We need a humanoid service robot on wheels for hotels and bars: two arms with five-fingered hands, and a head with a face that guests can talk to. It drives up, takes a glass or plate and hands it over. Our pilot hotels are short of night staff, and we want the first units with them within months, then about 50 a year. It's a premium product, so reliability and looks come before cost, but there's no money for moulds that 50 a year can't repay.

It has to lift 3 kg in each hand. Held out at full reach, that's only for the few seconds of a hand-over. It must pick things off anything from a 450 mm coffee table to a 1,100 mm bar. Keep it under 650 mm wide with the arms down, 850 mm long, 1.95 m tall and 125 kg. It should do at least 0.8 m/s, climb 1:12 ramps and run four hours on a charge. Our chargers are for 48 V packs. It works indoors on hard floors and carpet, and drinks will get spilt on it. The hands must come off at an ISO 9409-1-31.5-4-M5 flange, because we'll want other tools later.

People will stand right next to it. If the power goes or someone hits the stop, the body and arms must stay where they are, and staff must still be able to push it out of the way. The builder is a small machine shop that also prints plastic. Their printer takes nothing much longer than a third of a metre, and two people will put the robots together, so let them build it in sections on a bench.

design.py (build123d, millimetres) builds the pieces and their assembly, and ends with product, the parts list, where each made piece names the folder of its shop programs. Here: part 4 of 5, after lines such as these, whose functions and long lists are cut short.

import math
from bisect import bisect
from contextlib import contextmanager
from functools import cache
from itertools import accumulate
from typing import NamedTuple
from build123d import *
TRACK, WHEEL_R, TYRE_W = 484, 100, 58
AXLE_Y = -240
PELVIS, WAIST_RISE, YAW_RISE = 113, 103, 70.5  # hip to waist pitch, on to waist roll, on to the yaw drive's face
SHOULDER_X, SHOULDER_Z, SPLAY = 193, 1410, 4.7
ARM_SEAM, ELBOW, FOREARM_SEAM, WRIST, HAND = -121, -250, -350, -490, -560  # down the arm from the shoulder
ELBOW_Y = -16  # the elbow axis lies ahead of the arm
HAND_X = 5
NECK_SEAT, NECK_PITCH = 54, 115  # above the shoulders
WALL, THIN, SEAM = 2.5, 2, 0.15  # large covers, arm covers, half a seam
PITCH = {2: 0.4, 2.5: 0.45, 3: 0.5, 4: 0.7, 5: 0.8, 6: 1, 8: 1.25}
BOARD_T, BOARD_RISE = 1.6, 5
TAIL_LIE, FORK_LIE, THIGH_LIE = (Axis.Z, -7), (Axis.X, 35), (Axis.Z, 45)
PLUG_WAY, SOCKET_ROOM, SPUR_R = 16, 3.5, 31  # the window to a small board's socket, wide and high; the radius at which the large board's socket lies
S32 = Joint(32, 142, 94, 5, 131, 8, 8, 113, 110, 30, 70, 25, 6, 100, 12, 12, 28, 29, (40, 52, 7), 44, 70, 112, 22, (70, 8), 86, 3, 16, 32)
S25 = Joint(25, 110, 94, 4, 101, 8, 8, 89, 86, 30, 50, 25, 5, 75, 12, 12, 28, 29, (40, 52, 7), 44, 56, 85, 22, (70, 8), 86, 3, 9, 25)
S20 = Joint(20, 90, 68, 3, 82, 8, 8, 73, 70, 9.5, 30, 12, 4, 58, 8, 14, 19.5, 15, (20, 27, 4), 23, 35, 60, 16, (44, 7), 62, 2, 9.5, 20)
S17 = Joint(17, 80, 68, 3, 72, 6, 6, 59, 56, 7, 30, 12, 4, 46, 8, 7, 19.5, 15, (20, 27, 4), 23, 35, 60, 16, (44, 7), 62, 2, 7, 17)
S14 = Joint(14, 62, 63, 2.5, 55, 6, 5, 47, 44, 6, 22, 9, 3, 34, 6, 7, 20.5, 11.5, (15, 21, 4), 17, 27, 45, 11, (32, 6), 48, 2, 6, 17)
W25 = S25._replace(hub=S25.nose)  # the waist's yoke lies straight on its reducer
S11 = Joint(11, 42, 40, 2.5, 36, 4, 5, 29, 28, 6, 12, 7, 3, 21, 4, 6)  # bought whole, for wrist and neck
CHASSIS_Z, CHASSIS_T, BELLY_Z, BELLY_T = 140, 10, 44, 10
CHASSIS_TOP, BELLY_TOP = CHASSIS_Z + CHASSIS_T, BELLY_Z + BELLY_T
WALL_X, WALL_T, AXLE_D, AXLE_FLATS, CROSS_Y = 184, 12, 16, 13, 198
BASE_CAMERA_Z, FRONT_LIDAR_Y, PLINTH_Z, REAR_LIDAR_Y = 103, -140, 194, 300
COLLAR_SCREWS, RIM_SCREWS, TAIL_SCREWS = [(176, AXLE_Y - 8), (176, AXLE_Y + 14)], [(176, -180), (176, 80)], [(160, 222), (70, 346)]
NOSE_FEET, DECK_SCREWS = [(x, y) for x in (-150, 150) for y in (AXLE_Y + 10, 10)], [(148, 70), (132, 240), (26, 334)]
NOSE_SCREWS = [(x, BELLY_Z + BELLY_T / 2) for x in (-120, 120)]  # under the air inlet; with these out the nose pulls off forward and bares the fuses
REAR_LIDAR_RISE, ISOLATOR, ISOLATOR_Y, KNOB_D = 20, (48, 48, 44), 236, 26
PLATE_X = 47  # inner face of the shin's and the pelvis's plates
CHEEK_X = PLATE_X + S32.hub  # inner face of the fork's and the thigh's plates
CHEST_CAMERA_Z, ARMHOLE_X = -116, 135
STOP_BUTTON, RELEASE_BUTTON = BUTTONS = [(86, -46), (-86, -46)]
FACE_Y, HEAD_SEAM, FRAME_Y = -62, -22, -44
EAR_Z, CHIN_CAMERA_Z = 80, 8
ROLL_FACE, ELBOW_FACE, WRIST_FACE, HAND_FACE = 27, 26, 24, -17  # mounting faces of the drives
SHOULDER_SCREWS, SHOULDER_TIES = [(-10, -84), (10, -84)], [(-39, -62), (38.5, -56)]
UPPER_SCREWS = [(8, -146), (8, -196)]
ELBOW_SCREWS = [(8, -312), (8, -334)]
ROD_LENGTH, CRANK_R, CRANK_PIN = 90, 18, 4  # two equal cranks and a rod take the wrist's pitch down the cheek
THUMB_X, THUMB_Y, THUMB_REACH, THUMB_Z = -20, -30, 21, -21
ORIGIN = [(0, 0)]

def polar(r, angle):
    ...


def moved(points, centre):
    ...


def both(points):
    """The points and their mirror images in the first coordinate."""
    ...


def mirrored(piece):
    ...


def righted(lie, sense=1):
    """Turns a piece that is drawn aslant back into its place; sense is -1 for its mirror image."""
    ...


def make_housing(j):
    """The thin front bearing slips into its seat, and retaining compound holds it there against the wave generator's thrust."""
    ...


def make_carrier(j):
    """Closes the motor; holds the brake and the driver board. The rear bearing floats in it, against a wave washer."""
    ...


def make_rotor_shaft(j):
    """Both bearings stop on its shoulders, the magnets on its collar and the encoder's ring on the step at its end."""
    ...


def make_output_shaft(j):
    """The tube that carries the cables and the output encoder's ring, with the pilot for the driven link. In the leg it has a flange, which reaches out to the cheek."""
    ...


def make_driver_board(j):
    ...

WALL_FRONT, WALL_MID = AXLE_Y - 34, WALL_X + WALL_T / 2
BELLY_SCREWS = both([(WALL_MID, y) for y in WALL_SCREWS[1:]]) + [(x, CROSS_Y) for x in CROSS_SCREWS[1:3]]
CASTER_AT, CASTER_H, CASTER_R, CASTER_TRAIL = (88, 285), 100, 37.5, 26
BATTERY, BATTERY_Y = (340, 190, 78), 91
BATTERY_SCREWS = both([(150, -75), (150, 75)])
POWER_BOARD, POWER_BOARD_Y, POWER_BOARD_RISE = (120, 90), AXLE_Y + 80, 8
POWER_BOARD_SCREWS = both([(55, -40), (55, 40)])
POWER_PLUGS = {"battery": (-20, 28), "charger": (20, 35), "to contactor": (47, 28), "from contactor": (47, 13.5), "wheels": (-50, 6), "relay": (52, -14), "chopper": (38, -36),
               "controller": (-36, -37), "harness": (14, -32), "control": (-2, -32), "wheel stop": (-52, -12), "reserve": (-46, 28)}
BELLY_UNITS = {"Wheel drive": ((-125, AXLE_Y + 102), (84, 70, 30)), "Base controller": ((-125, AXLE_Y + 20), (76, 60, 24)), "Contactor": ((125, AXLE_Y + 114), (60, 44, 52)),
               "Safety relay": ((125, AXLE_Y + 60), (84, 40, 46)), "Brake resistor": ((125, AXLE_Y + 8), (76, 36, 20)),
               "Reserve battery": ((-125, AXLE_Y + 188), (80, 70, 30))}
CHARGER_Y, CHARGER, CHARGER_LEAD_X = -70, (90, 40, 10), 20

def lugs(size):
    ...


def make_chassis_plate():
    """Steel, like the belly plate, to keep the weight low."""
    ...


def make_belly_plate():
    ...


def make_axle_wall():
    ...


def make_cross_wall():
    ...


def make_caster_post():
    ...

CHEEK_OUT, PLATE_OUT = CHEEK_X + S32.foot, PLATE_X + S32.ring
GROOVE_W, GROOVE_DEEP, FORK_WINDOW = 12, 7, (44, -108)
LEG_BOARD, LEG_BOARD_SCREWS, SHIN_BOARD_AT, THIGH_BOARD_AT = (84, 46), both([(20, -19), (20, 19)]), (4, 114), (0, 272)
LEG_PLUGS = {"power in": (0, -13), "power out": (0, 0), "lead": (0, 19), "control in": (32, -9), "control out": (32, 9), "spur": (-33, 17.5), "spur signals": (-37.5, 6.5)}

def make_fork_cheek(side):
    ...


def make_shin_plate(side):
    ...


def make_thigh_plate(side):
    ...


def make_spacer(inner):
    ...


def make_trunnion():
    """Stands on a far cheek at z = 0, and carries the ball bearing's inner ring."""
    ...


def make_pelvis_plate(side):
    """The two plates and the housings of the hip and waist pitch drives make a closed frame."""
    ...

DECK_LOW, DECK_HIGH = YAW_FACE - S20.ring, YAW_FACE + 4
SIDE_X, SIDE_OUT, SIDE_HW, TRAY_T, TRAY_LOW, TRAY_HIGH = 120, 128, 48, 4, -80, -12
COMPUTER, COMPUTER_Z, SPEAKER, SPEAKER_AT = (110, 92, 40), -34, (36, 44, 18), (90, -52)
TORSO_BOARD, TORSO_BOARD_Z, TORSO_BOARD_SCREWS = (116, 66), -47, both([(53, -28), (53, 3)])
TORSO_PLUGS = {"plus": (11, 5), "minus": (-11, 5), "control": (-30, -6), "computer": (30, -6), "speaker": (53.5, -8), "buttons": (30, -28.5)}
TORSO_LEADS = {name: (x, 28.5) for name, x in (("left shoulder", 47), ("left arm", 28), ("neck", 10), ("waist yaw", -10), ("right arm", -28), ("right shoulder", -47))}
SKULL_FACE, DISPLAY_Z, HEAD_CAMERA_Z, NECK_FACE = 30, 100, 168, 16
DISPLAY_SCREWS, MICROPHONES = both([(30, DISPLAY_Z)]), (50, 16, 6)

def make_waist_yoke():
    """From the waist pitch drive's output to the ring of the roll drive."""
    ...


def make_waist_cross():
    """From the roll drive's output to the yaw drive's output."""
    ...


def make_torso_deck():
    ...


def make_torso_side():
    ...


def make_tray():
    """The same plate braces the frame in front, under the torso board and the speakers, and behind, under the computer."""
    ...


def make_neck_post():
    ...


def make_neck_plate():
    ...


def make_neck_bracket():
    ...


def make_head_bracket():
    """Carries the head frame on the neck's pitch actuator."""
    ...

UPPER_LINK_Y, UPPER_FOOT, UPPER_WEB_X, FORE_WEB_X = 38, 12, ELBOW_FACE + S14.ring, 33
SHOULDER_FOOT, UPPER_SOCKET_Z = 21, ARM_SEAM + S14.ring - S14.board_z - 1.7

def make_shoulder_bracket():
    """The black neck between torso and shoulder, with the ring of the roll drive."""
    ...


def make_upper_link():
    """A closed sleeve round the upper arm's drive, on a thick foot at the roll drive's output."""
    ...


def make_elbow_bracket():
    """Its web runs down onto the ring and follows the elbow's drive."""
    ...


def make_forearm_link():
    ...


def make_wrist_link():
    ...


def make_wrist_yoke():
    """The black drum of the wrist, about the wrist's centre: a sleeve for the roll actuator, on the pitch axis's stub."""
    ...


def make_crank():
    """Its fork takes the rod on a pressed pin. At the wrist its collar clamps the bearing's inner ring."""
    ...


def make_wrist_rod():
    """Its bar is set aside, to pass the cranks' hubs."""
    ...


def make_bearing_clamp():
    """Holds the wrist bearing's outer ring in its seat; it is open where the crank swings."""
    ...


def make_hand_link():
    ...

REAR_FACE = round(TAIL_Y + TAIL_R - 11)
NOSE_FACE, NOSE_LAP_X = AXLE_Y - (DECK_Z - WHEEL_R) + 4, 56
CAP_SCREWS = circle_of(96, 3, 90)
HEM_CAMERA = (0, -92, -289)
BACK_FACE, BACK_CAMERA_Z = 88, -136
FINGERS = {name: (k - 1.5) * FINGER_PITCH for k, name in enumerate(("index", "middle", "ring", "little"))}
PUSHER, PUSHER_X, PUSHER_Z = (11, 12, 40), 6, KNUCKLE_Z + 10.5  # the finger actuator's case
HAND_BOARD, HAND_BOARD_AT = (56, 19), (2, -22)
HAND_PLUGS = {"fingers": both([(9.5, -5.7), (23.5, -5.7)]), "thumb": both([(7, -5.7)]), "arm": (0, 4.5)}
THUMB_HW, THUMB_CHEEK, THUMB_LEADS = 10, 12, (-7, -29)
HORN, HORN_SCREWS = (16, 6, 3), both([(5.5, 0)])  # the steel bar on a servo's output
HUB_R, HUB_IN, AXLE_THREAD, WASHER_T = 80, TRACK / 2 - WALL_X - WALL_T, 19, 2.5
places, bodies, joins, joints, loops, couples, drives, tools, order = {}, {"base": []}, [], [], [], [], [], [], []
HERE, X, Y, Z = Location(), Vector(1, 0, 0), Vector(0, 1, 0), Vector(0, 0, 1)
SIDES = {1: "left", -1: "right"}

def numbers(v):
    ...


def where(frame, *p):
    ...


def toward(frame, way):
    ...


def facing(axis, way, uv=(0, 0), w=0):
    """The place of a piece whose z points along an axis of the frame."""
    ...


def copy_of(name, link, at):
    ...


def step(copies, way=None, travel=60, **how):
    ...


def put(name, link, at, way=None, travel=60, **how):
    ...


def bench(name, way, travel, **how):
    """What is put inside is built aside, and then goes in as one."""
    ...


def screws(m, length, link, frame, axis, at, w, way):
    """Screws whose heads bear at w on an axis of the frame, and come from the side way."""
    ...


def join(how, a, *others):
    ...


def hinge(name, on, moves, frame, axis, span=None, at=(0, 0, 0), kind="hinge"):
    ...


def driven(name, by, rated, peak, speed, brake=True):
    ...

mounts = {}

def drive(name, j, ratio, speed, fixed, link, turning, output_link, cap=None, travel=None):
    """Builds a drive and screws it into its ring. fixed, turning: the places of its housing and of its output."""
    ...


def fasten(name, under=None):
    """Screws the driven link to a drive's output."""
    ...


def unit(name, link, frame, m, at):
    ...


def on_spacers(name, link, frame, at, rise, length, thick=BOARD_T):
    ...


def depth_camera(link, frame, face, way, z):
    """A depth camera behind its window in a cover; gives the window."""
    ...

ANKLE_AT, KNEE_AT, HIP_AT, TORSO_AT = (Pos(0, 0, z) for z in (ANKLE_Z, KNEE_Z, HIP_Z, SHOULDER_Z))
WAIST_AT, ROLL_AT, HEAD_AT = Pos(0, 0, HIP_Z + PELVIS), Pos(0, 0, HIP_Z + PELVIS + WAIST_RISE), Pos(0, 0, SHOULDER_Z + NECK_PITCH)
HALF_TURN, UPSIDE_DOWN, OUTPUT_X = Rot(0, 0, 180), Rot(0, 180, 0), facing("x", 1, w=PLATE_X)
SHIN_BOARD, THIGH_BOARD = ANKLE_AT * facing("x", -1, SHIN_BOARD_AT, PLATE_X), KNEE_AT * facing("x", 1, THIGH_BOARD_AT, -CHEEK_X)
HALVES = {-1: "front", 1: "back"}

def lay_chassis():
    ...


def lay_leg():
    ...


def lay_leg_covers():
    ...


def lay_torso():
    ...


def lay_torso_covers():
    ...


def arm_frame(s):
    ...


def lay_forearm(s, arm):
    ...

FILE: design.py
def lay_arm(s):
    side, Side, arm = SIDES[s], SIDES[s].title(), arm_frame(s)
    shoulder, top, upper, elbow = (f"{side} {link}" for link in ("shoulder", "arm top", "upper arm", "elbow"))
    bracket = Pos(s * SHOULDER_X, 0, SHOULDER_Z) * (HERE if s > 0 else UPSIDE_DOWN)
    hinge(f"{shoulder} pitch", "torso", shoulder, TORSO_AT, -X, (-50, 180), (s * SIDE_X, 0, 0))
    hinge(f"{shoulder} roll", shoulder, top, arm, Y * -s, (-5 - SPLAY, 165 - SPLAY))
    hinge(upper, top, upper, arm, Z * s, (-100, 100), (0, 0, ARM_SEAM))
    hinge(elbow, upper, elbow, arm, -X, (0, 135), (0, ELBOW_Y, ELBOW))
    put("Shoulder bracket", shoulder, bracket, X * s, 30)
    fasten(f"{shoulder} pitch", SHOULDER_FOOT)
    roll = facing("y", 1, w=ROLL_FACE)
    drive(f"{shoulder} roll", S17, 120, 120, bracket * roll, shoulder, arm * roll, top, "Shoulder drum")
    with bench(f"{side} arm", Y, 120):
        put("Upper link", top, arm)
        turn = arm * facing("z", -1, w=ARM_SEAM + S14.ring)
        drive(upper, S14, 100, 150, turn * HALF_TURN, top, turn, upper, "Cap 14", 80)
        put("Elbow bracket", upper, arm, toward(arm, -Z), 20)
        fasten(upper, S14.foot)
        bend = arm * facing("x", 1, (ELBOW_Y, ELBOW), ELBOW_FACE)
        drive(elbow, S14, 100, 150, bend, upper, bend, elbow, "Elbow drum")
        with bench(f"{side} forearm and hand", toward(arm, X), 80):
            lay_forearm(s, arm)
        fasten(elbow)
        for half, name in HALVES.items():
            put(f"Elbow {name} cover", elbow, arm, toward(arm, Y * half), 70)
            screws(2.5, 8, elbow, arm, "x", [(half * y, z) for y, z in ELBOW_SCREWS], FORE_WEB_X + THIN, 1)
        for half, name in HALVES.items():
            put(f"Upper arm {name} cover", upper, arm, toward(arm, Y * half), 60)
            screws(2.5, 8, upper, arm, "x", [(half * y, z) for y, z in UPPER_SCREWS], UPPER_WEB_X + THIN, 1)
    fasten(f"{shoulder} roll", 7)
    for half, name in HALVES.items():
        put(f"{Side} shoulder {name} cover", top, arm, Y * half, 70)
    screws(2.5, 8, top, arm, "y", SHOULDER_SCREWS, UPPER_LINK_Y + THIN, 1)
    screws(2.2, 9.5, top, arm, "y", [(s * x, z) for x, z in SHOULDER_TIES], 4, 1)


def lay_nose():
    with bench("nose and sensors", -Y, 360):
        nose = put("Nose", "base", HERE)
        join("glue", nose, put("Pedestal", "base", HERE, Y, 20))
        put("Lidar", "base", Pos(0, FRONT_LIDAR_Y, PLINTH_Z - 12), -Z, 60)
        screws(2.9, 9.5, "base", HERE, "z", both([(20, FRONT_LIDAR_Y + 17)]), PLINTH_Z - 12, -1)
        join("glue", nose, depth_camera("base", HERE, NOSE_FACE, -1, BASE_CAMERA_Z))
    screws(3, 10, "base", HERE, "y", NOSE_SCREWS, WALL_FRONT - 3, -1)


def lay_base():
    unit("Main isolator", "base", facing("z", -1, (0, ISOLATOR_Y), CHASSIS_Z), 4, lugs(ISOLATOR))
    tails = []
    for s, side in SIDES.items():
        put(f"{side.title()} deck", "base", HERE, X * s, 220)
        put(f"{side.title()} side rim", "base", HERE, X * s, 70)
        put(f"{side.title()} axle collar", "base", HERE, -Y, 70)
        tails.append(put(f"{side.title()} tail rim", "base", righted(TAIL_LIE, s), X * s, 220))
    screws(2.9, 19, "base", HERE, "z", both(COLLAR_SCREWS + RIM_SCREWS + TAIL_SCREWS + DECK_SCREWS), CHASSIS_Z, -1)
    join("glue", depth_camera("base", HERE, REAR_FACE, 1, BASE_CAMERA_Z), *tails)
    on_spacers("Lidar", "base", Pos(0, REAR_LIDAR_Y, CHASSIS_TOP), both([(20, 17)]), REAR_LIDAR_RISE, 30, 2)
    for s, side in SIDES.items():
        wheel, at = f"{side} wheel", facing("x", s, (AXLE_Y, WHEEL_R), s * TRACK / 2)
        with bench(f"{wheel} and cap", X * s, 50):
            motor = step([copy_of("Hub motor stator", "base", at), copy_of("Hub motor rotor", wheel, at), copy_of("Tyre", wheel, at)])
            put("Wheel cap", wheel, at * Pos(0, 0, TYRE_W / 2 - 1), X * s, 20)
            screws(3, 8, wheel, at, "z", CAP_SCREWS, TYRE_W / 2 + 2, 1)
        put("Washer M12", "base", seat_at := facing("x", -s, (AXLE_Y, WHEEL_R), s * WALL_X), X * -s, 25)
        put("Lock nut M12", "base", seat_at * Pos(0, 0, WASHER_T), X * -s, 25)
        hinge(wheel, "base", wheel, at, Z * s)
        driven(wheel, motor[:2], 10, 30, 575)


def lay_casters():
    for s, side in SIDES.items():
        fork, wheel, at = f"{side} caster", f"{side} caster wheel", Pos(s * CASTER_AT[0], CASTER_AT[1], 0)
        put("Caster post", "base", at * Pos(0, 0, CASTER_H), -Z, 20)
        step([copy_of("Caster stem", "base", at), copy_of("Caster fork", fork, at), copy_of("Caster wheel", wheel, at * Pos(0, CASTER_TRAIL, CASTER_R))], -Z, 80)
        put("Nut M12", "base", at * Pos(0, 0, CHASSIS_TOP), Z, 20)
        hinge(fork, "base", fork, at, Z, at=(0, 0, CASTER_H - 12))
        hinge(wheel, fork, wheel, at, X, at=(0, CASTER_TRAIL, CASTER_R))


def lay_belly():
    with bench("belly and power", -Z, 110):
        put("Belly plate", "base", Pos(0, 0, BELLY_Z))
        put("Battery", "base", Pos(0, BATTERY_Y, BELLY_TOP), Z, 20)
        screws(5, 18, "base", HERE, "z", moved(BATTERY_SCREWS, (0, BATTERY_Y)), BELLY_Z, -1)
        on_spacers("Power board", "base", Pos(0, POWER_BOARD_Y, BELLY_TOP), POWER_BOARD_SCREWS, POWER_BOARD_RISE, 16)
        for name, (at, size) in BELLY_UNITS.items():
            unit(name, "base", Pos(*at, BELLY_TOP), 4, lugs(size))
        unit("Charging contacts", "base", facing("z", -1, (0, CHARGER_Y), BELLY_Z), 4, lugs(CHARGER))
    screws(6, 20, "base", HERE, "z", BELLY_SCREWS, BELLY_Z, -1)


lay_chassis()
lay_casters()
lay_leg()
lay_leg_covers()
lay_torso()
lay_torso_covers()
for arm_side in SIDES:
    lay_arm(arm_side)
lay_base()
lay_belly()
lay_nose()


# ================================================================ electrics
# Pack, 48 V (54.6 V full) 30 Ah, with its own 60 A protection: battery > main isolator > power board > contactor > power board > fused branches; 10 mm2 cores.
#   The isolator's knob stands on the rear deck and makes the whole robot dead but for the reserve battery. The charging contacts feed the pack through a 15 A fuse. The fuses lie behind the nose.
# Drive rail, 48 V, behind the contactor: wheel driver 30 A > both hub motors with their Hall sensors and parking brakes, through the hollow axles; brake chopper 5 A;
#   leg harness 40 A, in three lengths with plugs: power board > shin's leg board > thigh's leg board > torso board.
# Leg harness: two cores of 4 mm2 in FEP; a control cable (logic rail 2 x 0.5 mm2; CAN FD, torque-off, two stop channels, release); a gigabit Ethernet cable from base controller to computer.
# Spurs (2 x 1.5 mm2, CAN FD, torque-off; 15 A each): shin's board > ankle, knee; thigh's board > hip, waist pitch.
# Leads (two cores of 0.2 mm2 a pole, CAN FD, torque-off; 7 A each, the neck's 3 A): thigh's board > waist roll; torso board > waist yaw, each shoulder's pitch, the neck's two actuators,
#   and each arm: shoulder roll > upper arm > elbow > three wrist actuators > hand board, 8 V 3 A > four finger actuators and two thumb servos.
#   A lead runs from one joint to the next, with a plug at each end. Where it passes a hollow shaft, its crimped contacts are threaded first and then clicked into the plug.
# Each driver board: three-phase bridge > motor leads; low-side switch > brake lead; both encoder chips sit on the board, facing their magnet rings.
# Logic rail, 48 V 3 A, ahead of the contactor: base controller, safety relay, the reserve battery's charger, the computer and, through 1 A, the stop button.
# 5 V 3 A from the base controller: both lidars and the base's two depth cameras. 5 V from the computer: chest camera, two wide-angle cameras, and the head's cable >
#   display with its hub > head camera, two wide-angle cameras, microphones. 5 V 2 A on the torso board, behind 1 A: the speakers' two amplifiers. The computer has its own fan.
# Stop, category 1: button on the back (two channels) or radio stop > safety relay. Its instant output makes the base controller halt the joints and ramp the wheels down at 1.5 m/s2;
#   0.8 s later its delayed outputs drop the torque-off line of every driver, the wheels' too, and the contactor's coil. All brakes close by their springs.
# Release: while the button on the back is held, it joins the release line to the logic rail's minus, and the reserve battery opens both wheels' parking brakes at the wheel driver's brake terminals.
#   The contactor stays open, so the torque stays off and the joints' brakes stay shut. The base controller reads the reserve's charge and warns when it runs low.
cables = []
BEND_RADIUS = 3.2  # in diameters
PACK_D, CORE_D, CONTROL_D, ETHERNET_D, SPUR_D, LEAD_D, SENSOR_D, PAIR_D, WIRE_D = 6, 3.6, 4.5, 4, 5.5, 3.2, 3, 2.5, 1.2
TAIL_T, SPUR_CORE_D = 1, 2.4  # the cores of a lead or spur lie flat, side by side, between a hollow shaft and its socket
# The harness is a rhombus of 11.3 x 7.2: each strand's diameter, and its place along and across.
HARNESS = {"plus": (CORE_D, (0, CORE_D / 2)), "minus": (CORE_D, (0, -CORE_D / 2)), "control": (CONTROL_D, (3.6, 0)), "Ethernet": (ETHERNET_D, (-3.4, 0))}
POLES, PLUG_RISE = {"plus": 3.6, "minus": -3.6}, 30  # of an XT60; a cable leaves an upright plug straight for so far
POWER_BOARD_AT, TORSO_BOARD_Y = Pos(0, POWER_BOARD_Y, BELLY_TOP), -SIDE_HW - TRAY_T - BOARD_RISE - BOARD_T
COMPUTER_Y, ACTUATOR_SOCKET = SIDE_HW + TRAY_T, 15  # a bought actuator has two sockets on its rear face, at this radius
WRIST_LOOP_Z, THUMB_LOOP = -434, (-4.5, 18, -18)  # loops of lead, in the forearm and under the hand board, pay out as the wrist pitches and the thumb swings


def on(link, frame, *points):
    return [(link, where(frame, p)) for p in points]


def ways_of(corners):
    return [(b[1] - a[1]).normalized() for a, b in zip(corners, corners[1:])]


def cable(d, *runs, radius=0):
    """A cable along straight lines from corner to corner, each corner rounded."""
    corners = [corner for run in runs for corner in run]
    ways = ways_of(corners)
    through = [(*corners[0], ways[0])]
    for (link, p), before, after in zip(corners[1:], ways, ways[1:]):
        reach = max(radius, BEND_RADIUS * d) * math.tan(math.radians(before.get_angle(after)) / 2)
        through += [(link, p - before * reach, before), (link, p + after * reach, after)]
    through.append((*corners[-1], ways[-1]))
    through = [b for a, b in zip([None, *through], through) if not a or (b[1] - a[1]).length > 0.5]
    cables.append({"d": d, "finish": "black rubber", "through": [[link, numbers(p), numbers(way)] for link, p, way in through]})


def beside(corners, stretch, place):
    """The corners of a strand that runs, untwisted, beside a harness's middle line. On the given stretch the harness's long side lies along y."""
    ways = ways_of(corners)
    carried = lambda shift, a, b: shift - (a + b) * (shift.dot(b) / (1 + a.dot(b)))
    shift, out = Y * place[0] + ways[stretch].cross(Y) * place[1], []
    for k in range(stretch, 0, -1):
        shift = carried(shift, ways[k], ways[k - 1])
    for (link, p), before, after in zip(corners, ways[:1] + ways, ways + ways[-1:]):
        out.append((link, p + shift - before * (shift.dot(after) / (1 + before.dot(after)))))
        shift = carried(shift, before, after)
    return out


def upright(link, board, uv, aside=0, rise=BOARD_RISE):
    """The way out of an upright plug on a board that stands on spacers."""
    return on(link, board, *((uv[0] + aside, uv[1], rise + BOARD_T + w) for w in (0, PLUG_RISE)))


def power_plug(name):
    return moved([POWER_PLUGS[name]], (0, POWER_BOARD_Y))[0]


def torso_plug(uv, rise):
    return uv[0], TORSO_BOARD_Y - rise, TORSO_BOARD_Z + uv[1]


def lead_in(name, reach):
    """The way to the socket under a small drive's board, from a radius outside."""
    j, fixed, link, *_ = mounts[name]
    return on(link, fixed * Rot(0, 0, j.way), *((r, 0, j.board_z + LEAD_D / 2) for r in (reach, j.socket + 4)))


def lead_out(name):
    """Lays the flat tail from a joint's second socket into its hollow shaft; gives the place where the round lead starts."""
    j, fixed, link, _, output_link = mounts[name]
    turn, inside = fixed * Rot(0, 0, j.way), (j.tube_z if j.reducer else -j.length) + 1
    face = j.board_z - BOARD_T - TAIL_T / 2 if j.reducer else -j.length - TAIL_T / 2
    socket = [(j.socket - 2, 0, face), (j.tube / 2 + 6.5, 0, face), (j.tube / 2 + 4.5, 0, inside - 3.4)] if j.reducer else [(ACTUATOR_SOCKET, 0, face), (8, 0, inside - 4)]
    cable(TAIL_T, on(link, turn, *socket, (0, 0, inside - (3.4 if j.reducer else 4)), (0, 0, inside)))
    return on(output_link, turn, (0, 0, inside))


def wire_drives():
    for j, fixed, link, *_ in mounts.values():
        if j.reducer:
            cable(j.lead, on(link, fixed, *((*j.lead_hole[0], z) for z in (j.carrier_z + 1, j.board_z))))
            coil = j.brake_z - j.brake[1] / 2
            cable(1.5, on(link, fixed, *((*polar(r, 300 + j.clock), z) for r, z in ((j.brake[0] / 2, coil), (j.brake_holes, coil), (j.brake_holes, j.board_z)))))


def spur_end(name):
    """The way through a large drive's bay to the socket on its board."""
    j, fixed, link, *_ = mounts[name]
    return on(link, fixed, (-9, 4 - j.bay / 2, j.tube_z - 4), (-SPUR_R, -24, j.tube_z - 1), (-SPUR_R, -6, j.board_z - BOARD_T - SPUR_D / 2))


def wire_leg():
    rear, groove, wide, over = PLATE_X + S32.tube_z - 4, CHEEK_OUT - GROOVE_DEEP / 2, CHEEK_OUT + 7, YAW_RISE - S20.hub - 10.6
    (_, shin_z), (_, thigh_z), bends = SHIN_BOARD_AT, THIGH_BOARD_AT, BEND_RADIUS * CONTROL_D
    first = (on("base", HERE, (10, -150, 120), (26, -24, 120), (26, -24, 155), (26, 84, 155), (66, 74, 182)) + on("base", ANKLE_AT, (groove, 32, -95.5), (groove, -0.5, -62.5), (groove, 0, -5))
             + on("shin", ANKLE_AT, (rear, 0, -5), (rear, 0, shin_z + 13), (-16, 4, shin_z + 13)))
    second = (on("shin", ANKLE_AT, (-8, -10, shin_z - 2), (-30, -24, shin_z - 2), (-32, -36, 166), (-32, -36, 206)) + on("shin", KNEE_AT, (rear, 0, -110), (rear, 0, 5))
              + on("thigh", KNEE_AT, (groove, 0, 5), (groove, 0, 180), (wide, 0, 215), (wide, 0, thigh_z - 12), (20, 0, thigh_z - 12)))
    third = (on("thigh", KNEE_AT, (20, 0, thigh_z + 12), (wide, 0, thigh_z + 12)) + on("thigh", HIP_AT, (wide, 0, -1)) + on("pelvis", HIP_AT, (rear, 0, -1), (rear, 0, PELVIS + 1))
             + on("waist yoke", WAIST_AT, (78, 0, 1)) + on("waist yoke", ROLL_AT, (74, -50, 0), (0, -50, 0))
             + on("waist cross", ROLL_AT, (0, 72, 0), (0, 72, over), (0, 0, over)) + on("torso", TORSO_AT, (0, 0, 7), (0, TORSO_BOARD_Y - 10, 7), (0, TORSO_BOARD_Y - 10, -18)))
    for name, (d, place) in HARNESS.items():
        one, two, three = beside(first, 6, place), beside(second, 4, place), beside(third, 3, place)
        if name == "Ethernet":
            cable(d, on("base", HERE, (-98, -200, 78), (-98, -200, 120), (2, -176, 120)), one[:-1], on("shin", ANKLE_AT, (-38, -42, 160)), two[3:-1], three[1:-2], on("torso", TORSO_AT, (6, COMPUTER_Y, 5)), radius=bends)
            continue
        kind, pole = ("power", POLES[name]) if name in POLES else (name, 0)
        plug = lambda link, board, end: upright(link, board, LEG_PLUGS[f"{kind} {end}"], -pole)
        cable(d, upright("base", POWER_BOARD_AT, POWER_PLUGS["harness" if pole else name], pole, POWER_BOARD_RISE), one, plug("shin", SHIN_BOARD, "in")[::-1], radius=bends)
        cable(d, plug("shin", SHIN_BOARD, "out"), two, plug("thigh", THIGH_BOARD, "in")[::-1], radius=bends)
        cable(d, plug("thigh", THIGH_BOARD, "out"), three, on("torso", TORSO_AT, torso_plug(TORSO_PLUGS[name], d / 2)), radius=bends)

    (x, z), shin_spur = LEG_PLUGS["spur"], lambda side: upright("shin", SHIN_BOARD, (x, side * z))
    cable(SPUR_D, shin_spur(1), on("shin", ANKLE_AT, (-14, 10, shin_z - z), (rear, 10, shin_z - z)), spur_end("ankle"))
    cable(SPUR_D, shin_spur(-1)[:1], on("shin", ANKLE_AT, (-8, x, shin_z + z), (-8, x, 210)), on("shin", KNEE_AT, (rear, -9, -84)), spur_end("knee"))
    cable(SPUR_D, upright("thigh", THIGH_BOARD, (x, -z)), on("thigh", KNEE_AT, (-10, 8.6, thigh_z - 1)), beside(third, 3, (8.6, 0))[:3], inside := on("pelvis", HIP_AT, (rear + 8, 8.6, -1)))
    cable(SPUR_CORE_D, inside, on("pelvis", HIP_AT, (rear, 8.6, -1), (rear, 18, 18)), spur_end("hip")[1:])
    cable(SPUR_D, upright("thigh", THIGH_BOARD, (x, z)), beside(third, 3, (-8.2, 0.6))[:4], spur_end("waist pitch"))
    cable(LEAD_D, on("thigh", THIGH_BOARD, *((u, v, BOARD_RISE + BOARD_T + w) for u, v, w in ((*LEG_PLUGS["lead"], 1.6), (0, 34, 1.6), (21, 34, 6), (21, 12, 6), (16, 12, 40)))),
          beside(third, 3, (4.5, -4.5))[:3], on("pelvis", HIP_AT, (rear, 7.4, 5), (rear, 7.6, 30)), beside(third, 3, (7.6, 0))[4:6], lead_in("waist roll", 70))


def wire_base():
    top, lane, high = BELLY_TOP + POWER_BOARD_RISE + BOARD_T, WALL_X - 7, BELLY_TOP + 64  # the lane lies between battery and axle wall
    face, plug_x, plug_y = BATTERY_Y - BATTERY[1] / 2, *power_plug("battery")
    cable(PACK_D, on("base", HERE, (plug_x - 5.5, face, top + 5), (plug_x - 5.5, plug_y, top + 5)))
    cable(PACK_D, on("base", HERE, (130, face, high - 8), (130, face - 24, high - 8), (lane, face - 24, high - 8), (lane, ISOLATOR_Y - 12, high - 8), (ISOLATOR[0] / 2, ISOLATOR_Y - 12, high - 8)))
    cable(PACK_D, on("base", HERE, (ISOLATOR[0] / 2, ISOLATOR_Y, high + 4), (lane, ISOLATOR_Y, high + 4), (lane, -50, high + 4), (plug_x + 5.5, -50, top + 12), (plug_x + 5.5, plug_y, top + 5)))
    for d, start, *plan in ((PACK_D, "to contactor", (95, -128)), (PACK_D, "from contactor", (95, -140)), (SPUR_D, "wheels", (-83, -154)), (CONTROL_D, "relay", (83, -174)),
                            (PAIR_D, "wheel stop", (-83, -167)), (4, "chopper", (38, -232), (87, -232)), (4, "controller", (-36, -228), (-87, -228)),
                            (PAIR_D, (125, -160), (125, -148)), (SENSOR_D, (-125, -190), (-125, -173)),
                            (CONTROL_D, "reserve", (-46, -60), (-85, -60)), (PAIR_D, (-125, -87), (-125, -103)), (PAIR_D, (83, -192), (72, -192), (72, -240), (-87, -240))):
        cable(d, on("base", HERE, *((x, y, top + d / 2 + 6 * (start == (83, -192))) for x, y in (power_plug(start) if start in POWER_PLUGS else start, *plan))))
    cable(SPUR_D, on("base", HERE, (CHARGER_LEAD_X, CHARGER_Y, BELLY_Z), (CHARGER_LEAD_X, CHARGER_Y, top + 3), (*power_plug("charger"), top + 3)))
    for s, x in ((1, -112), (-1, -140)):
        cable(SPUR_D, on("base", HERE, (s * (WALL_X - AXLE_THREAD), AXLE_Y, WHEEL_R), (x, AXLE_Y, WHEEL_R), (x, -138, WHEEL_R + 8), (x, -138, 84)))
    cable(SENSOR_D, on("base", HERE, (-30, NOSE_FACE + 33, BASE_CAMERA_Z), (-30, -256, BASE_CAMERA_Z), (-64, -256, 72), (-87, -246, 72)))
    cable(SENSOR_D, on("base", HERE, (-20, FRONT_LIDAR_Y, PLINTH_Z - 12), (-20, FRONT_LIDAR_Y, 130), (-98, -214, 130), (-98, -214, 78)))
    for z, x, start in ((high, -152, [(0, REAR_LIDAR_Y, CHASSIS_TOP + REAR_LIDAR_RISE), (0, REAR_LIDAR_Y, high)]), (high - 6, -158, [(-20, REAR_FACE - 33, BASE_CAMERA_Z), (-20, REAR_LIDAR_Y, high - 6)])):
        cable(SENSOR_D, on("base", HERE, *start, (-48, 268, z), (-60, 224, z), (-lane, 224, z), (-lane, -160, z), (x, -206, z), (x, -206, 78)))


def lead_from_torso(name):
    x, y, z = torso_plug(TORSO_LEADS[name], LEAD_D / 2)
    return on("torso", TORSO_AT, (x, y, z), (x, y, 2))


def wire_torso():
    under, front = DECK_LOW - 6, TORSO_BOARD_Y - 2
    x, y, z = torso_plug(TORSO_PLUGS["computer"], 4)
    cable(CONTROL_D, on("torso", TORSO_AT, (x, y, z), (x - 9, y - 4, -18), (x - 9, y - 4, 8), (x - 9, COMPUTER_Y, 8)))
    x, y, z = torso_plug(TORSO_LEADS["waist yaw"], TAIL_T)
    cable(TAIL_T, on("torso", TORSO_AT, (x, y, z), (x, y, TRAY_HIGH + 3), (0, -44, TRAY_HIGH + 3)), lead_in("waist yaw", 36))
    for s in SIDES:
        x, y, z = torso_plug(TORSO_PLUGS["speaker"], 1)
        for dz in (-1, 1):
            cable(WIRE_D, on("torso", TORSO_AT, (s * x, y, z + dz), (s * (SPEAKER_AT[0] - SPEAKER[0] / 2), y, z + dz)))
    x, _, z = torso_plug(TORSO_PLUGS["buttons"], 0)
    for d, (u, v), aside, pin, low in ((PAIR_D, STOP_BUTTON, 2, 0, under - 7), (PAIR_D, STOP_BUTTON, -2, 3, under - 4), (WIRE_D, RELEASE_BUTTON, 1, -3.8, under - 4), (WIRE_D, RELEASE_BUTTON, -1, -2.3, under - 6)):
        cable(d, on("torso", TORSO_AT, (u + aside, 66, v - 7.5), (u + aside, 66, low), (u + aside, front, low), (x + pin, front, low), (x + pin, front, z)))
    for s, start in ((1, [(45, -72, CHEST_CAMERA_Z), (78, -72, CHEST_CAMERA_Z)]), (-1, [(*HEM_CAMERA[:2], HEM_CAMERA[2] + 13), (*HEM_CAMERA[:2], -240), (-62, -84, -160)])):
        cable(SENSOR_D, on("torso", TORSO_AT, *start, (s * 78, -72, under), (s * 78, 78, under), (s * 72, 78, -66), (s * COMPUTER[0] / 2, 78, -66)))
    cable(SENSOR_D, on("torso", TORSO_AT, *((0, BACK_FACE - SENSOR_D / 2, z) for z in (BACK_CAMERA_Z, COMPUTER_Z - COMPUTER[1] / 2))))

    rear = NECK_FACE - S11.length
    cable(LEAD_D, lead_from_torso("neck"), on("torso", TORSO_AT, (ACTUATOR_SOCKET, 0, 2), (ACTUATOR_SOCKET, 0, NECK_SEAT - S11.length)))
    cable(LEAD_D, [(link, p + Y * 1.7) for link, p in lead_out("neck yaw")], on("neck", HEAD_AT, (0, 1.7, -38), (rear - 11, 12, -26), (rear - 14, 14, -5), (rear, 14, -5)))
    cable(SENSOR_D, on("torso", TORSO_AT, (-24, COMPUTER_Y, 9.5), (-14, 8, 9.5), (-1, -1.5, 9.5)), on("neck", HEAD_AT, (0, -1.7, -38), (rear - 11, -4, -26), (rear - 11, 0, 0)),
          on("head", HEAD_AT, (39, 0, 0), (39, 16, 74), (0, 16, 76), (0, FRAME_Y, 76)))
    for run in ([(-4, FRAME_Y, 78), (-4, -16, 78), (-4, -16, HEAD_CAMERA_Z), (-4, FRAME_Y + 19, HEAD_CAMERA_Z)], [(4, FRAME_Y, 78), (4, -32, 78), (4, -32, 126)],
                [(0, FRAME_Y, 80), (0, -22, 80), (0, 50, 150), (0, 76, 150)], [(0, -53, DISPLAY_Z - 34), (0, -53, CHIN_CAMERA_Z), (0, FACE_Y - 3, CHIN_CAMERA_Z)]):
        cable(2, on("head", HEAD_AT, *run))


def wire_arm(s):
    side, arm = SIDES[s], arm_frame(s)
    out, hand, flange = lambda *points: [(s * x, y, z) for x, y, z in points], f"{side} hand", arm * Pos(s * HAND_X, 0, HAND)
    x, y, z = torso_plug(TORSO_LEADS[f"{side} shoulder"], LEAD_D / 2)
    cable(LEAD_D, on("torso", TORSO_AT, (x, y, z), (x, y, -9)), lead_in(f"{side} shoulder pitch", -y))
    turn_x = SIDE_X + S17.hub + 17
    cable(LEAD_D, lead_from_torso(f"{side} arm"), on("torso", TORSO_AT, (TORSO_LEADS[f"{side} arm"][0], 0, 2)), on(f"{side} shoulder", TORSO_AT, (s * turn_x, 0, 0)),
          lead_in(f"{side} shoulder roll", SHOULDER_X - turn_x))
    groove = ROLL_FACE + S17.hub + UPPER_FOOT - 2
    cable(LEAD_D, lead_out(f"{side} shoulder roll"), on(f"{side} arm top", arm, (0, groove, 0)), lead_in(f"{side} upper arm", groove))
    cable(LEAD_D, lead_out(f"{side} upper arm"), on(f"{side} upper arm", arm, (0, 0, -145)), lead_in(f"{side} elbow", 55))
    beyond, rear = ELBOW_FACE + S14.hub + S14.foot + 2.6, FOREARM_SEAM + S11.ring + S11.length
    cable(LEAD_D, lead_out(f"{side} elbow"), on(f"{side} elbow", arm, (beyond, ELBOW_Y, ELBOW), (beyond - 0.5, 14, -268), (32, 22, -290), (0, ACTUATOR_SOCKET, -291), (0, ACTUATOR_SOCKET, rear)))
    face, motor = WRIST_FACE - S11.length - LEAD_D / 2, WRIST + ROD_LENGTH
    cable(LEAD_D, lead_out(f"{side} forearm"), on(f"{side} forearm", arm, *out((0, 0, -364), (face - 2, 0, -374), (face, 0, motor + ACTUATOR_SOCKET - 4))))
    back = HAND_FACE + S11.length + LEAD_D / 2
    slack = [(x, y, WRIST_LOOP_Z) for x, y in ((face, 0), (-2, -16), (13, 0), (0, back))]
    cable(LEAD_D, on(f"{side} forearm", arm, *out((face, 0, motor - ACTUATOR_SOCKET + 4), *slack)), on(f"{side} wrist", arm, (0, back, WRIST + ACTUATOR_SOCKET - 4)))
    cable(LEAD_D, on(f"{side} wrist", arm, (0, back, WRIST - ACTUATOR_SOCKET + 4)), on(hand, arm, *out((3.5, back + 8, -528), (3.5, 0, -528))), on(hand, flange, (0, 0, -14)))
    for y in FINGERS.values():
        cable(WIRE_D, on(hand, flange, *out((PUSHER_X, y, PUSHER_Z + PUSHER[2]), (HAND_BOARD_AT[0] + BOARD_T + 0.7, 0.92 * y, HAND_BOARD_AT[1] - 7))))
    (y, z), (x, wide, top), (flex, swing) = THUMB_LEADS, THUMB_LOOP, moved(HAND_PLUGS["thumb"], (0, HAND_BOARD_AT[1]))
    loop = lambda way, plug: [(x, y, z + 0.8 * way), (x, way * wide, z + 0.8 * way), (x, way * wide, top), (x + 2, plug[0], top), (x + 2, *plug), (HAND_BOARD_AT[0], *plug)]
    cable(WIRE_D, on(f"{side} thumb swing", flange, *out((THUMB_X, THUMB_Y, -31.5), (THUMB_X, THUMB_Y + 12, -31.5))), on(hand, flange, *out((-24, y, z - 0.8), *loop(-1, swing))))
    cable(WIRE_D, on(f"{side} thumb", flange, *out((-46, THUMB_Y + 9.5, -40), (-46, y, -40))), on(hand, flange, *out((-28, y, z + 0.8), *loop(1, flex))))


wire_base()
wire_leg()
wire_drives()
wire_torso()
for arm_side in SIDES:
    wire_arm(arm_side)


# ================================================================ the product
AL_6061, AL_7075, STEEL, BOARD = "aluminium 6061-T6", "aluminium 7075-T6", "steel", "green plastic"
SILVER, BLACK, GRAPHITE, GLOSS, ANODISED = "#c3c5d0 paint", "#1c1c1c paint", "#2e2e2e paint", "#0c0c0c plastic", "black anodised"


def made(material, finish):
    return {"material": material, "finish": finish}


def bought(what, grams, finish, tapped_holes=None):
    return {"bought": what, "grams": grams, "finish": finish, **({"threads": tapped_holes} if tapped_holes else {})}


def threads(m, at, mouth, end):
    return [{"male": False, "d": m, "pitch": PITCH[m], "from": [*uv, mouth], "to": [*uv, end]} for uv in at]


def output_threads(j):
    return threads(j.out_bolt, j.out_holes, j.nose, j.nose - 3 * j.out_bolt)


PIECES = {
    "Axle wall": made(AL_6061, ANODISED),
    "Cross wall": made(AL_6061, ANODISED),
    "Caster post": made(AL_6061, ANODISED),
    "Shin spacer": made(AL_6061, ANODISED),
    "Thigh spacer": made(AL_6061, ANODISED),
    "Torso deck": made(AL_6061, ANODISED),
    "Torso side": made(AL_6061, ANODISED),
    "Tray": made(AL_6061, ANODISED),
    "Neck post": made(AL_6061, ANODISED),
    "Neck plate": made(AL_6061, ANODISED),
    "Neck bracket": made(AL_6061, ANODISED),
    "Head bracket": made(AL_6061, ANODISED),
    "Fork drive cheek": made(AL_6061, ANODISED),
    "Fork far cheek": made(AL_6061, ANODISED),
    "Shin drive plate": made(AL_6061, ANODISED),
    "Shin far plate": made(AL_6061, ANODISED),
    "Thigh drive plate": made(AL_6061, ANODISED),
    "Thigh far plate": made(AL_6061, ANODISED),
    "Pelvis drive plate": made(AL_6061, ANODISED),
    "Pelvis far plate": made(AL_6061, ANODISED),
    "Trunnion": made(AL_6061, ANODISED),
    "Chassis plate": made("mild steel S235", "black paint"),
    "Belly plate": made("mild steel S235", "black paint"),
    "Waist yoke": made(AL_7075, ANODISED),
    "Waist cross": made(AL_7075, ANODISED),
    "Shoulder bracket": made(AL_7075, ANODISED),
    "Upper link": made(AL_7075, ANODISED),
    "Elbow bracket": made(AL_7075, ANODISED),
    "Forearm link": made(AL_7075, ANODISED),
    "Wrist link": made(AL_7075, ANODISED),
    "Wrist yoke": made(AL_7075, ANODISED),
    "Wrist crank": made(AL_7075, ANODISED),
    "Wrist rod": made("phosphor bronze", "bronze"),
    "Bearing clamp": made("stainless steel 304", "stainless steel"),
    "Left hand link": made(AL_7075, ANODISED),
    "Right hand link": made(AL_7075, ANODISED),
    "Housing 32": made(AL_6061, ANODISED),
    "Carrier 32": made(AL_6061, ANODISED),
    "Output shaft 32": made(AL_7075, ANODISED),
    "Rotor shaft 32": made("alloy steel 42CrMo4", "blackened steel"),
    "Driver board 32": made("FR4", BOARD),
    "Housing 25": made(AL_6061, ANODISED),
    "Carrier 25": made(AL_6061, ANODISED),
    "Output shaft 25": made(AL_7075, ANODISED),
    "Waist output shaft": made(AL_7075, ANODISED),
    "Housing 20": made(AL_6061, ANODISED),
    "Carrier 20": made(AL_6061, ANODISED),
    "Output shaft 20": made(AL_7075, ANODISED),
    "Rotor shaft 20": made("alloy steel 42CrMo4", "blackened steel"),
    "Driver board 20": made("FR4", BOARD),
    "Cap 20": made(AL_6061, ANODISED),
    "Housing 17": made(AL_6061, ANODISED),
    "Carrier 17": made(AL_6061, ANODISED),
    "Output shaft 17": made(AL_7075, ANODISED),
    "Cap 17": made(AL_6061, ANODISED),
    "Housing 14": made(AL_6061, ANODISED),
    "Carrier 14": made(AL_6061, ANODISED),
    "Output shaft 14": made(AL_7075, ANODISED),
    "Rotor shaft 14": made("alloy steel 42CrMo4", "blackened steel"),
    "Driver board 14": made("FR4", BOARD),
    "Cap 14": made(AL_6061, ANODISED),
    "Power board": made("FR4", BOARD),
    "Leg board": made("FR4", BOARD),
    "Torso board": made("FR4", BOARD),
    "Hand board": made("FR4", BOARD),
    "Left axle collar": made("PA12", SILVER),
    "Right axle collar": made("PA12", SILVER),
    "Left side rim": made("PA12", SILVER),
    "Right side rim": made("PA12", SILVER),
    "Left tail rim": made("PA12", SILVER),
    "Right tail rim": made("PA12", SILVER),
    "Left deck": made("PA12", BLACK),
    "Right deck": made("PA12", BLACK),
    "Nose": made("PA12", BLACK),
    "Pedestal": made("PA12", BLACK),
    "Fork front cover": made("PA12", GRAPHITE),
    "Left fork back cover": made("PA12", GRAPHITE),
    "Right fork back cover": made("PA12", GRAPHITE),
    "Wheel cap": made("PA12", SILVER),
    "Window": made("acrylic", GLOSS),
    "Shin lower front cover": made("PA12", SILVER),
    "Thigh lower front cover": made("PA12", SILVER),
    "Shin upper front cover": made("PA12", SILVER),
    "Thigh upper front cover": made("PA12", SILVER),
    "Neck cover front": made("rubber EPDM", "black rubber"),
    "Left shoulder front cover": made("PA12", SILVER),
    "Right shoulder front cover": made("PA12", SILVER),
    "Upper arm front cover": made("PA12", SILVER),
    "Elbow front cover": made("PA12", SILVER),
    "Forearm cover A": made("PA12", SILVER),
    "Left cuff front": made("PA12", BLACK),
    "Right cuff front": made("PA12", BLACK),
    "Shin lower back cover": made("PA12", SILVER),
    "Thigh lower back cover": made("PA12", SILVER),
    "Shin upper back cover": made("PA12", SILVER),
    "Thigh upper back cover": made("PA12", SILVER),
    "Neck cover back": made("rubber EPDM", "black rubber"),
    "Left shoulder back cover": made("PA12", SILVER),
    "Right shoulder back cover": made("PA12", SILVER),
    "Upper arm back cover": made("PA12", SILVER),
    "Elbow back cover": made("PA12", SILVER),
    "Forearm cover B": made("PA12", SILVER),
    "Left cuff back": made("PA12", BLACK),
    "Right cuff back": made("PA12", BLACK),
    "Knee guard": made("PA12", BLACK),
    "Hip drum": made("PA12", BLACK),
    "Hem trim": made("PA12", BLACK),
    "Face ring": made("PA12", BLACK),
    "Skull": made("PA12", BLACK),
    "Head frame": made("PA12", BLACK),
    "Shoulder drum": made("PA12", BLACK),
    "Elbow drum": made("PA12", BLACK),
    "Metacarpal": made("PA12", BLACK),
    "Torso front": made("PA12", SILVER),
    "Left chest wing": made("PA12", SILVER),
    "Right chest wing": made("PA12", SILVER),
    "Torso lower back": made("PA12", SILVER),
    "Torso upper back": made("PA12", SILVER),
    "Chest panel": made("PA12", GLOSS),
    "Armhole plate": made("PA12", BLACK),
    "Visor": made("PC", GLOSS),
    "Left ear": made("PA12", SILVER),
    "Right ear": made("PA12", SILVER),
    "Left palm": made("PA12", BLACK),
    "Right palm": made("PA12", BLACK),
    "Left thumb base": made("PA12", BLACK),
    "Right thumb base": made("PA12", BLACK),
    "Left thumb tip": made("PA12", BLACK),
    "Right thumb tip": made("PA12", BLACK),
    "Hand back": made("PA12", SILVER),
    "Proximal phalanx": made("PA12", BLACK),
    "Distal phalanx": made("PA12", BLACK),
    "Finger pad": made("rubber NBR", "black rubber"),
    "Finger link": made("stainless steel 304", "stainless steel"),
    "Thumb link": made("stainless steel 304", "stainless steel"),
    "Reducer 32-120 case": bought("strain wave reducer size 32, 120:1, hollow, with crossed roller output bearing and lip seal", 1600, STEEL),
    "Reducer 32-120 output": bought("strain wave reducer size 32, 120:1, hollow, with crossed roller output bearing and lip seal", 1000, STEEL, output_threads(S32)),
    "Reducer 32-120 wave generator": bought("strain wave reducer size 32, 120:1, hollow, with crossed roller output bearing and lip seal", 340, STEEL),
    "Reducer 25-120 case": bought("strain wave reducer size 25, 120:1, hollow, with crossed roller output bearing and lip seal", 790, STEEL),
    "Reducer 25-120 output": bought("strain wave reducer size 25, 120:1, hollow, with crossed roller output bearing and lip seal", 480, STEEL, output_threads(S25)),
    "Reducer 25-120 wave generator": bought("strain wave reducer size 25, 120:1, hollow, with crossed roller output bearing and lip seal", 170, STEEL),
    "Reducer 25-160 case": bought("strain wave reducer size 25, 160:1, hollow, with crossed roller output bearing and lip seal", 790, STEEL),
    "Reducer 25-160 output": bought("strain wave reducer size 25, 160:1, hollow, with crossed roller output bearing and lip seal", 480, STEEL, output_threads(W25)),
    "Reducer 25-160 wave generator": bought("strain wave reducer size 25, 160:1, hollow, with crossed roller output bearing and lip seal", 170, STEEL),
    "Reducer 20-160 case": bought("strain wave reducer size 20, 160:1, hollow, with crossed roller output bearing and lip seal", 450, STEEL),
    "Reducer 20-160 output": bought("strain wave reducer size 20, 160:1, hollow, with crossed roller output bearing and lip seal", 280, STEEL, output_threads(S20)),
    "Reducer 20-160 wave generator": bought("strain wave reducer size 20, 160:1, hollow, with crossed roller output bearing and lip seal", 80, STEEL),
    "Reducer 20-100 case": bought("strain wave reducer size 20, 100:1, hollow, with crossed roller output bearing and lip seal", 450, STEEL),
    "Reducer 20-100 output": bought("strain wave reducer size 20, 100:1, hollow, with crossed roller output bearing and lip seal", 280, STEEL, output_threads(S20)),
    "Reducer 20-100 wave generator": bought("strain wave reducer size 20, 100:1, hollow, with crossed roller output bearing and lip seal", 80, STEEL),
    "Reducer 17-120 case": bought("strain wave reducer size 17, 120:1, hollow, with crossed roller output bearing and lip seal", 330, STEEL),
    "Reducer 17-120 output": bought("strain wave reducer size 17, 120:1, hollow, with crossed roller output bearing and lip seal", 180, STEEL, output_threads(S17)),
    "Reducer 17-120 wave generator": bought("strain wave reducer size 17, 120:1, hollow, with crossed roller output bearing and lip seal", 60, STEEL),
    "Reducer 17-100 case": bought("strain wave reducer flat size 17, 100:1, hollow, with crossed roller output bearing and lip seal", 260, STEEL),

    "Reducer 17-100 output": bought("strain wave reducer flat size 17, 100:1, hollow, with crossed roller output bearing and lip seal", 150, STEEL, output_threads(S14)),
    "Reducer 17-100 wave generator": bought("strain wave reducer flat size 17, 100:1, hollow, with crossed roller output bearing and lip seal", 50, STEEL),
    "Stator 32": bought("frameless servo motor 48 V 750 W", 850, "copper"),
    "Magnet rotor 32": bought("frameless servo motor 48 V 750 W", 300, STEEL),
    "Stator 25": bought("frameless servo motor 48 V 500 W", 480, "copper"),
    "Magnet rotor 25": bought("frameless servo motor 48 V 500 W", 140, STEEL),
    "Stator 20": bought("frameless servo motor 48 V 200 W", 190, "copper"),
    "Magnet rotor 20": bought("frameless servo motor 48 V 200 W", 60, STEEL),
    "Stator 14": bought("frameless servo motor 48 V 90 W", 75, "copper"),
    "Magnet rotor 14": bought("frameless servo motor 48 V 90 W", 26, STEEL),
    "Brake 32": bought("spring-applied brake 48 V 3.5 N m 11 W", 135, STEEL),
    "Brake 32 disc": bought("spring-applied brake 48 V 3.5 N m 11 W", 35, STEEL),
    "Motor encoder ring 32": bought("magnet ring for the motor encoder, size 32, sintered NdFeB, 10 pole pairs on the rim", 12, BLACK),
    "Output encoder ring 32": bought("magnet ring for the absolute output encoder, size 32, sintered NdFeB, diametral", 9, BLACK),
    "Bearing 6808 outer ring": bought("sealed ball bearing 6808-2RS C3", 22, STEEL),
    "Bearing 6808 inner ring": bought("sealed ball bearing 6808-2RS C3", 11, STEEL),
    "Brake 20": bought("spring-applied brake 48 V 0.6 N m 4 W", 60, STEEL),
    "Brake 20 disc": bought("spring-applied brake 48 V 0.6 N m 4 W", 14, STEEL),
    "Motor encoder ring 20": bought("magnet ring for the motor encoder, size 20, sintered NdFeB, 10 pole pairs on the rim", 6, BLACK),
    "Output encoder ring 20": bought("magnet ring for the absolute output encoder, size 20, sintered NdFeB, diametral", 3, BLACK),
    "Bearing 6704 outer ring": bought("sealed ball bearing 6704-2RS C3", 4, STEEL),
    "Bearing 6704 inner ring": bought("sealed ball bearing 6704-2RS C3", 2, STEEL),
    "Brake 14": bought("spring-applied brake 48 V 0.25 N m 3 W", 26, STEEL),
    "Brake 14 disc": bought("spring-applied brake 48 V 0.25 N m 3 W", 9, STEEL),
    "Motor encoder ring 14": bought("magnet ring for the motor encoder, size 14, sintered NdFeB, 10 pole pairs on the rim", 5, BLACK),
    "Output encoder ring 14": bought("magnet ring for the absolute output encoder, size 14, sintered NdFeB, diametral", 2, BLACK),
    "Bearing 6702 outer ring": bought("sealed ball bearing 6702-2RS C3", 3, STEEL),
    "Bearing 6702 inner ring": bought("sealed ball bearing 6702-2RS C3", 1, STEEL),
    "Wave washer 6808": bought("wave spring washer 51.8 x 49, free height 1.6, 120 N at 0.8", 1, STEEL),
    "Wave washer 6704": bought("wave spring washer 26.8 x 24, free height 1.4, 30 N at 0.8", 0.3, STEEL),
    "Wave washer 6702": bought("wave spring washer 20.8 x 18, free height 1.4, 20 N at 0.8", 0.2, STEEL),
    "Bearing 6805 outer ring": {"bought": "BEARING 6805"},
    "Wrist bearing outer ring": bought("crossed roller bearing 30 x 41 x 5", 14, STEEL),
    "Bearing 6805 inner ring": {"bought": "BEARING 6805"},
    "Wrist bearing inner ring": bought("crossed roller bearing 30 x 41 x 5", 7, STEEL),
    "Wrist actuator": bought("servo actuator 48 V 30 W with strain wave gear 100:1, brake, encoders and driver", 200, BLACK, threads(S11.bolt, S11.mount_holes, 0, -7)),
    "Wrist actuator output": bought("servo actuator 48 V 30 W with strain wave gear 100:1, brake, encoders and driver", 50, STEEL, threads(S11.out_bolt, S11.out_holes, S11.hub, S11.hub - 8)),
    "Neck actuator": bought("servo actuator 48 V 20 W with planetary gear 50:1, encoder and driver", 160, BLACK, threads(S11.bolt, S11.mount_holes, 0, -7)),
    "Neck actuator output": bought("servo actuator 48 V 20 W with planetary gear 50:1, encoder and driver", 50, STEEL, threads(S11.out_bolt, S11.out_holes, S11.hub, S11.hub - 8)),
    "Hub motor stator": bought("hub motor 48 V 250 W with Hall sensors, parking brake of 8 N m and 8 inch tyre", 2300, STEEL, [{"male": True, "d": 12, "pitch": 1.75, "from": [0, 0, -HUB_IN - WALL_T], "to": [0, 0, -HUB_IN - WALL_T - AXLE_THREAD]}]),
    "Hub motor rotor": bought("hub motor 48 V 250 W with Hall sensors, parking brake of 8 N m and 8 inch tyre", 1300, BLACK, threads(3, CAP_SCREWS, TYRE_W / 2 - 1, TYRE_W / 2 - 9)),
    "Tyre": bought("hub motor 48 V 250 W with Hall sensors, parking brake of 8 N m and 8 inch tyre", 700, "black rubber"),
    "Caster stem": bought("swivel caster 75 with M12 stem, 70 kg", 170, STEEL, [{"male": True, "d": 12, "pitch": 1.75, "from": [0, 0, CHASSIS_Z], "to": [0, 0, CHASSIS_TOP + 14]}]),
    "Caster fork": bought("swivel caster 75 with M12 stem, 70 kg", 200, STEEL),
    "Caster wheel": bought("swivel caster 75 with M12 stem, 70 kg", 140, "black rubber"),
    "Battery": bought("lithium battery pack 48 V 30 Ah with protection board and thermistor", 10500, BLACK, threads(5, BATTERY_SCREWS, 0, 10)),
    "Wheel drive": bought("dual wheel motor driver 48 V 2 x 15 A with safe torque off", 400, BLACK),
    "Base controller": bought("base controller 48 V with inertial sensor, Ethernet switch and CAN", 180, BLACK),
    "Contactor": bought("contactor 48 V 100 A with precharge", 380, BLACK),
    "Safety relay": bought("two-channel safety relay 48 V with radio stop, one instant and two delayed outputs", 220, BLACK),
    "Brake resistor": bought("brake chopper with resistor 56 V 100 W", 240, BLACK),
    "Reserve battery": bought("reserve battery 25 Wh with 48 V output, charger, release relay and charge signal", 350, BLACK),
    "Charging contacts": bought("docking contact pair 60 V 15 A, dead until docked", 90, BLACK),
    "Speaker": bought("speaker box 4 ohm 5 W", 45, BLACK),
    "Microphone array": bought("microphone array, USB 5 V", 15, BLACK),
    "Computer": bought("computer 275 TOPS 64 GB, 48 V 60 W, with heat sink and fan", 900, BLACK),
    "Lidar": bought("lidar 360 degrees, 5 V 2 W", 60, GLOSS),
    "Depth camera": bought("depth camera 90 x 25 x 25, USB 5 V", 75, BLACK),
    "Wide-angle camera": bought("wide-angle camera module, M12 barrel, 5 V", 6, GLOSS),
    "Display": bought("flexible curved display on its carrier, 5 V 3 W", 110, GLOSS, [{"male": False, "d": 3, "pitch": 0.5, "from": [x, 0, 0], "to": [x, -8, 0]} for x, _ in DISPLAY_SCREWS]),
    "Stop button": bought("emergency stop button 16 mm, two break contacts", 25, "red plastic", [{"male": True, "d": 16, "pitch": 1, "from": [0, 0, 0], "to": [0, 0, -12]}]),
    "Stop button nut": bought("ring nut M16 x 1", 2, BLACK, [{"male": False, "d": 16, "pitch": 1, "from": [0, 0, 0], "to": [0, 0, 4]}]),
    "Release button": bought("push button 16 mm, one make contact", 15, BLACK, [{"male": True, "d": 16, "pitch": 1, "from": [0, 0, 0], "to": [0, 0, -12]}]),
    "Release button nut": bought("ring nut M16 x 1", 2, BLACK, [{"male": False, "d": 16, "pitch": 1, "from": [0, 0, 0], "to": [0, 0, 4]}]),
    "Main isolator": bought("battery isolator switch 60 V 100 A with lockable knob", 170, BLACK),
    "Cable bush 20": bought("nylon cable bush for a 17 mm hole", 0.3, "black plastic"),
    "Cable bush 14": bought("nylon cable bush for a 14 mm hole", 0.3, "black plastic"),
    "Finger actuator": bought("micro linear screw actuator 8 V, 10 stroke, 125 N, with driver", 20, STEEL),
    "Finger actuator rod": bought("micro linear screw actuator 8 V, 10 stroke, 125 N, with driver", 3, STEEL),
    "Swing servo": bought("micro worm servo 8 V 1.2 N m, axial output with steel horn", 16, BLACK),
    "Swing servo output": bought("micro worm servo 8 V 1.2 N m, axial output with steel horn", 2, STEEL, threads(2, HORN_SCREWS, 3.5, 0.5)),
    "Flex servo": bought("micro worm servo 8 V 1.2 N m, side output with steel horn", 16, BLACK),
    "Flex servo output": bought("micro worm servo 8 V 1.2 N m, side output with steel horn", 2, STEEL, threads(2, HORN_SCREWS, 5.5, 2.5)),
    "Dowel 2": {"bought": "ISO2338 2x5"},
    "Dowel 3": {"bought": "ISO2338 3x8"},
    "Dowel 4": {"bought": "ISO2338 4x10"},
    "Crank pin": {"bought": "ISO2338 4x8"},
    "Pin 2x6": {"bought": "ISO2338 2x6"},
    "Pin 2x8": {"bought": "ISO2338 2x8"},
    "Pin 2x14": {"bought": "ISO2338 2x14"},
    "Pin 2x88": bought("ground steel rod 2 x 88", 2, STEEL),
    "Thumb pivot": {"bought": "ISO2338 3x8"},
    "Link stud": bought("grooved pin with round head ISO 8746 2 x 6", 0.2, STEEL),
    "Nut M12": {"bought": "ISO4032 M12"},
    "Lock nut M12": {"bought": "ISO7040 M12"},
    "Washer M12": {"bought": "ISO7089 M12"},
    "Washer M3": bought("washer ISO 7089 M3", 0.1, STEEL),
    "Insert M3": bought("press-in insert M3 x 6 for a 4.6 mm hole", 0.5, "bronze", threads(3, ORIGIN, 0, -6)),
    "Spacer 5": bought("nylon spacer 6 x 3.2 x 5", 0.2, "white plastic"),
    "Spacer 8": bought("nylon spacer 6 x 3.2 x 8", 0.2, "white plastic"),
    "Spacer 20": bought("aluminium spacer 6 x 3.2 x 20", 1, ANODISED),
}
PIECES |= {name: {"bought": name.replace("Screw", "ISO4762").replace("Tapping screw", "TAPPING")} for name in places if "crew " in name}
PIECES = {name: piece if "bought" in piece else {"folder": name.lower().replace(" ", "_"), **piece} for name, piece in PIECES.items()}

if __name__ == "__main__":
    assembly = Compound(children=[
        *[at * make_axle_wall() for at in places["Axle wall"]],  # Axle wall
        *[at * make_cross_wall() for at in places["Cross wall"]],  # Cross wall
        *[at * make_caster_post() for at in places["Caster post"]],  # Caster post
        *[at * make_spacer(PLATE_X) for at in places["Shin spacer"]],  # Shin spacer
        *[at * make_spacer(CHEEK_X) for at in places["Thigh spacer"]],  # Thigh spacer
        *[at * make_torso_deck() for at in places["Torso deck"]],  # Torso deck
        *[at * make_torso_side() for at in places["Torso side"]],  # Torso side
        *[at * make_tray() for at in places["Tray"]],  # Tray
        *[at * make_neck_post() for at in places["Neck post"]],  # Neck post
        *[at * make_neck_plate() for at in places["Neck plate"]],  # Neck plate
        *[at * make_neck_bracket() for at in places["Neck bracket"]],  # Neck bracket
        *[at * make_head_bracket() for at in places["Head bracket"]],  # Head bracket
        *[at * make_fork_cheek(1) for at in places["Fork drive cheek"]],  # Fork drive cheek
        *[at * make_fork_cheek(-1) for at in places["Fork far cheek"]],  # Fork far cheek
        *[at * make_shin_plate(1) for at in places["Shin drive plate"]],  # Shin drive plate
        *[at * make_shin_plate(-1) for at in places["Shin far plate"]],  # Shin far plate
        *[at * make_thigh_plate(1) for at in places["Thigh drive plate"]],  # Thigh drive plate
        *[at * make_thigh_plate(-1) for at in places["Thigh far plate"]],  # Thigh far plate
        *[at * make_pelvis_plate(1) for at in places["Pelvis drive plate"]],  # Pelvis drive plate
        *[at * make_pelvis_plate(-1) for at in places["Pelvis far plate"]],  # Pelvis far plate
        *[at * make_trunnion() for at in places["Trunnion"]],  # Trunnion
        *[at * make_chassis_plate() for at in places["Chassis plate"]],  # Chassis plate
        *[at * make_belly_plate() for at in places["Belly plate"]],  # Belly plate
        *[at * make_waist_yoke() for at in places["Waist yoke"]],  # Waist yoke
        *[at * make_waist_cross() for at in places["Waist cross"]],  # Waist cross
        *[at * make_shoulder_bracket() for at in places["Shoulder bracket"]],  # Shoulder bracket
        *[at * make_upper_link() for at in places["Upper link"]],  # Upper link
        *[at * make_elbow_bracket() for at in places["Elbow bracket"]],  # Elbow bracket
        *[at * make_forearm_link() for at in places["Forearm link"]],  # Forearm link
        *[at * make_wrist_link() for at in places["Wrist link"]],  # Wrist link
        *[at * make_wrist_yoke() for at in places["Wrist yoke"]],  # Wrist yoke
        *[at * make_crank() for at in places["Wrist crank"]],  # Wrist crank
        *[at * make_wrist_rod() for at in places["Wrist rod"]],  # Wrist rod
        *[at * make_bearing_clamp() for at in places["Bearing clamp"]],  # Bearing clamp
        *[at * make_hand_link() for at in places["Left hand link"]],  # Left hand link
        *[at * mirrored(make_hand_link()) for at in places["Right hand link"]],  # Right hand link
        *[at * make_housing(S32) for at in places["Housing 32"]],  # Housing 32
        *[at * make_carrier(S32) for at in places["Carrier 32"]],  # Carrier 32
        *[at * make_output_shaft(S32) for at in places["Output shaft 32"]],  # Output shaft 32
        *[at * make_rotor_shaft(S32) for at in places["Rotor shaft 32"]],  # Rotor shaft 32
        *[at * make_driver_board(S32) for at in places["Driver board 32"]],  # Driver board 32
        *[at * make_housing(S25) for at in places["Housing 25"]],  # Housing 25
        *[at * make_carrier(S25) for at in places["Carrier 25"]],  # Carrier 25
        *[at * make_output_shaft(S25) for at in places["Output shaft 25"]],  # Output shaft 25
        *[at * make_output_shaft(W25) for at in places["Waist output shaft"]],  # Waist output shaft
        *[at * make_housing(S20) for at in places["Housing 20"]],  # Housing 20
        *[at * make_carrier(S20) for at in places["Carrier 20"]],  # Carrier 20
        *[at * make_output_shaft(S20) for at in places["Output shaft 20"]],  # Output shaft 20
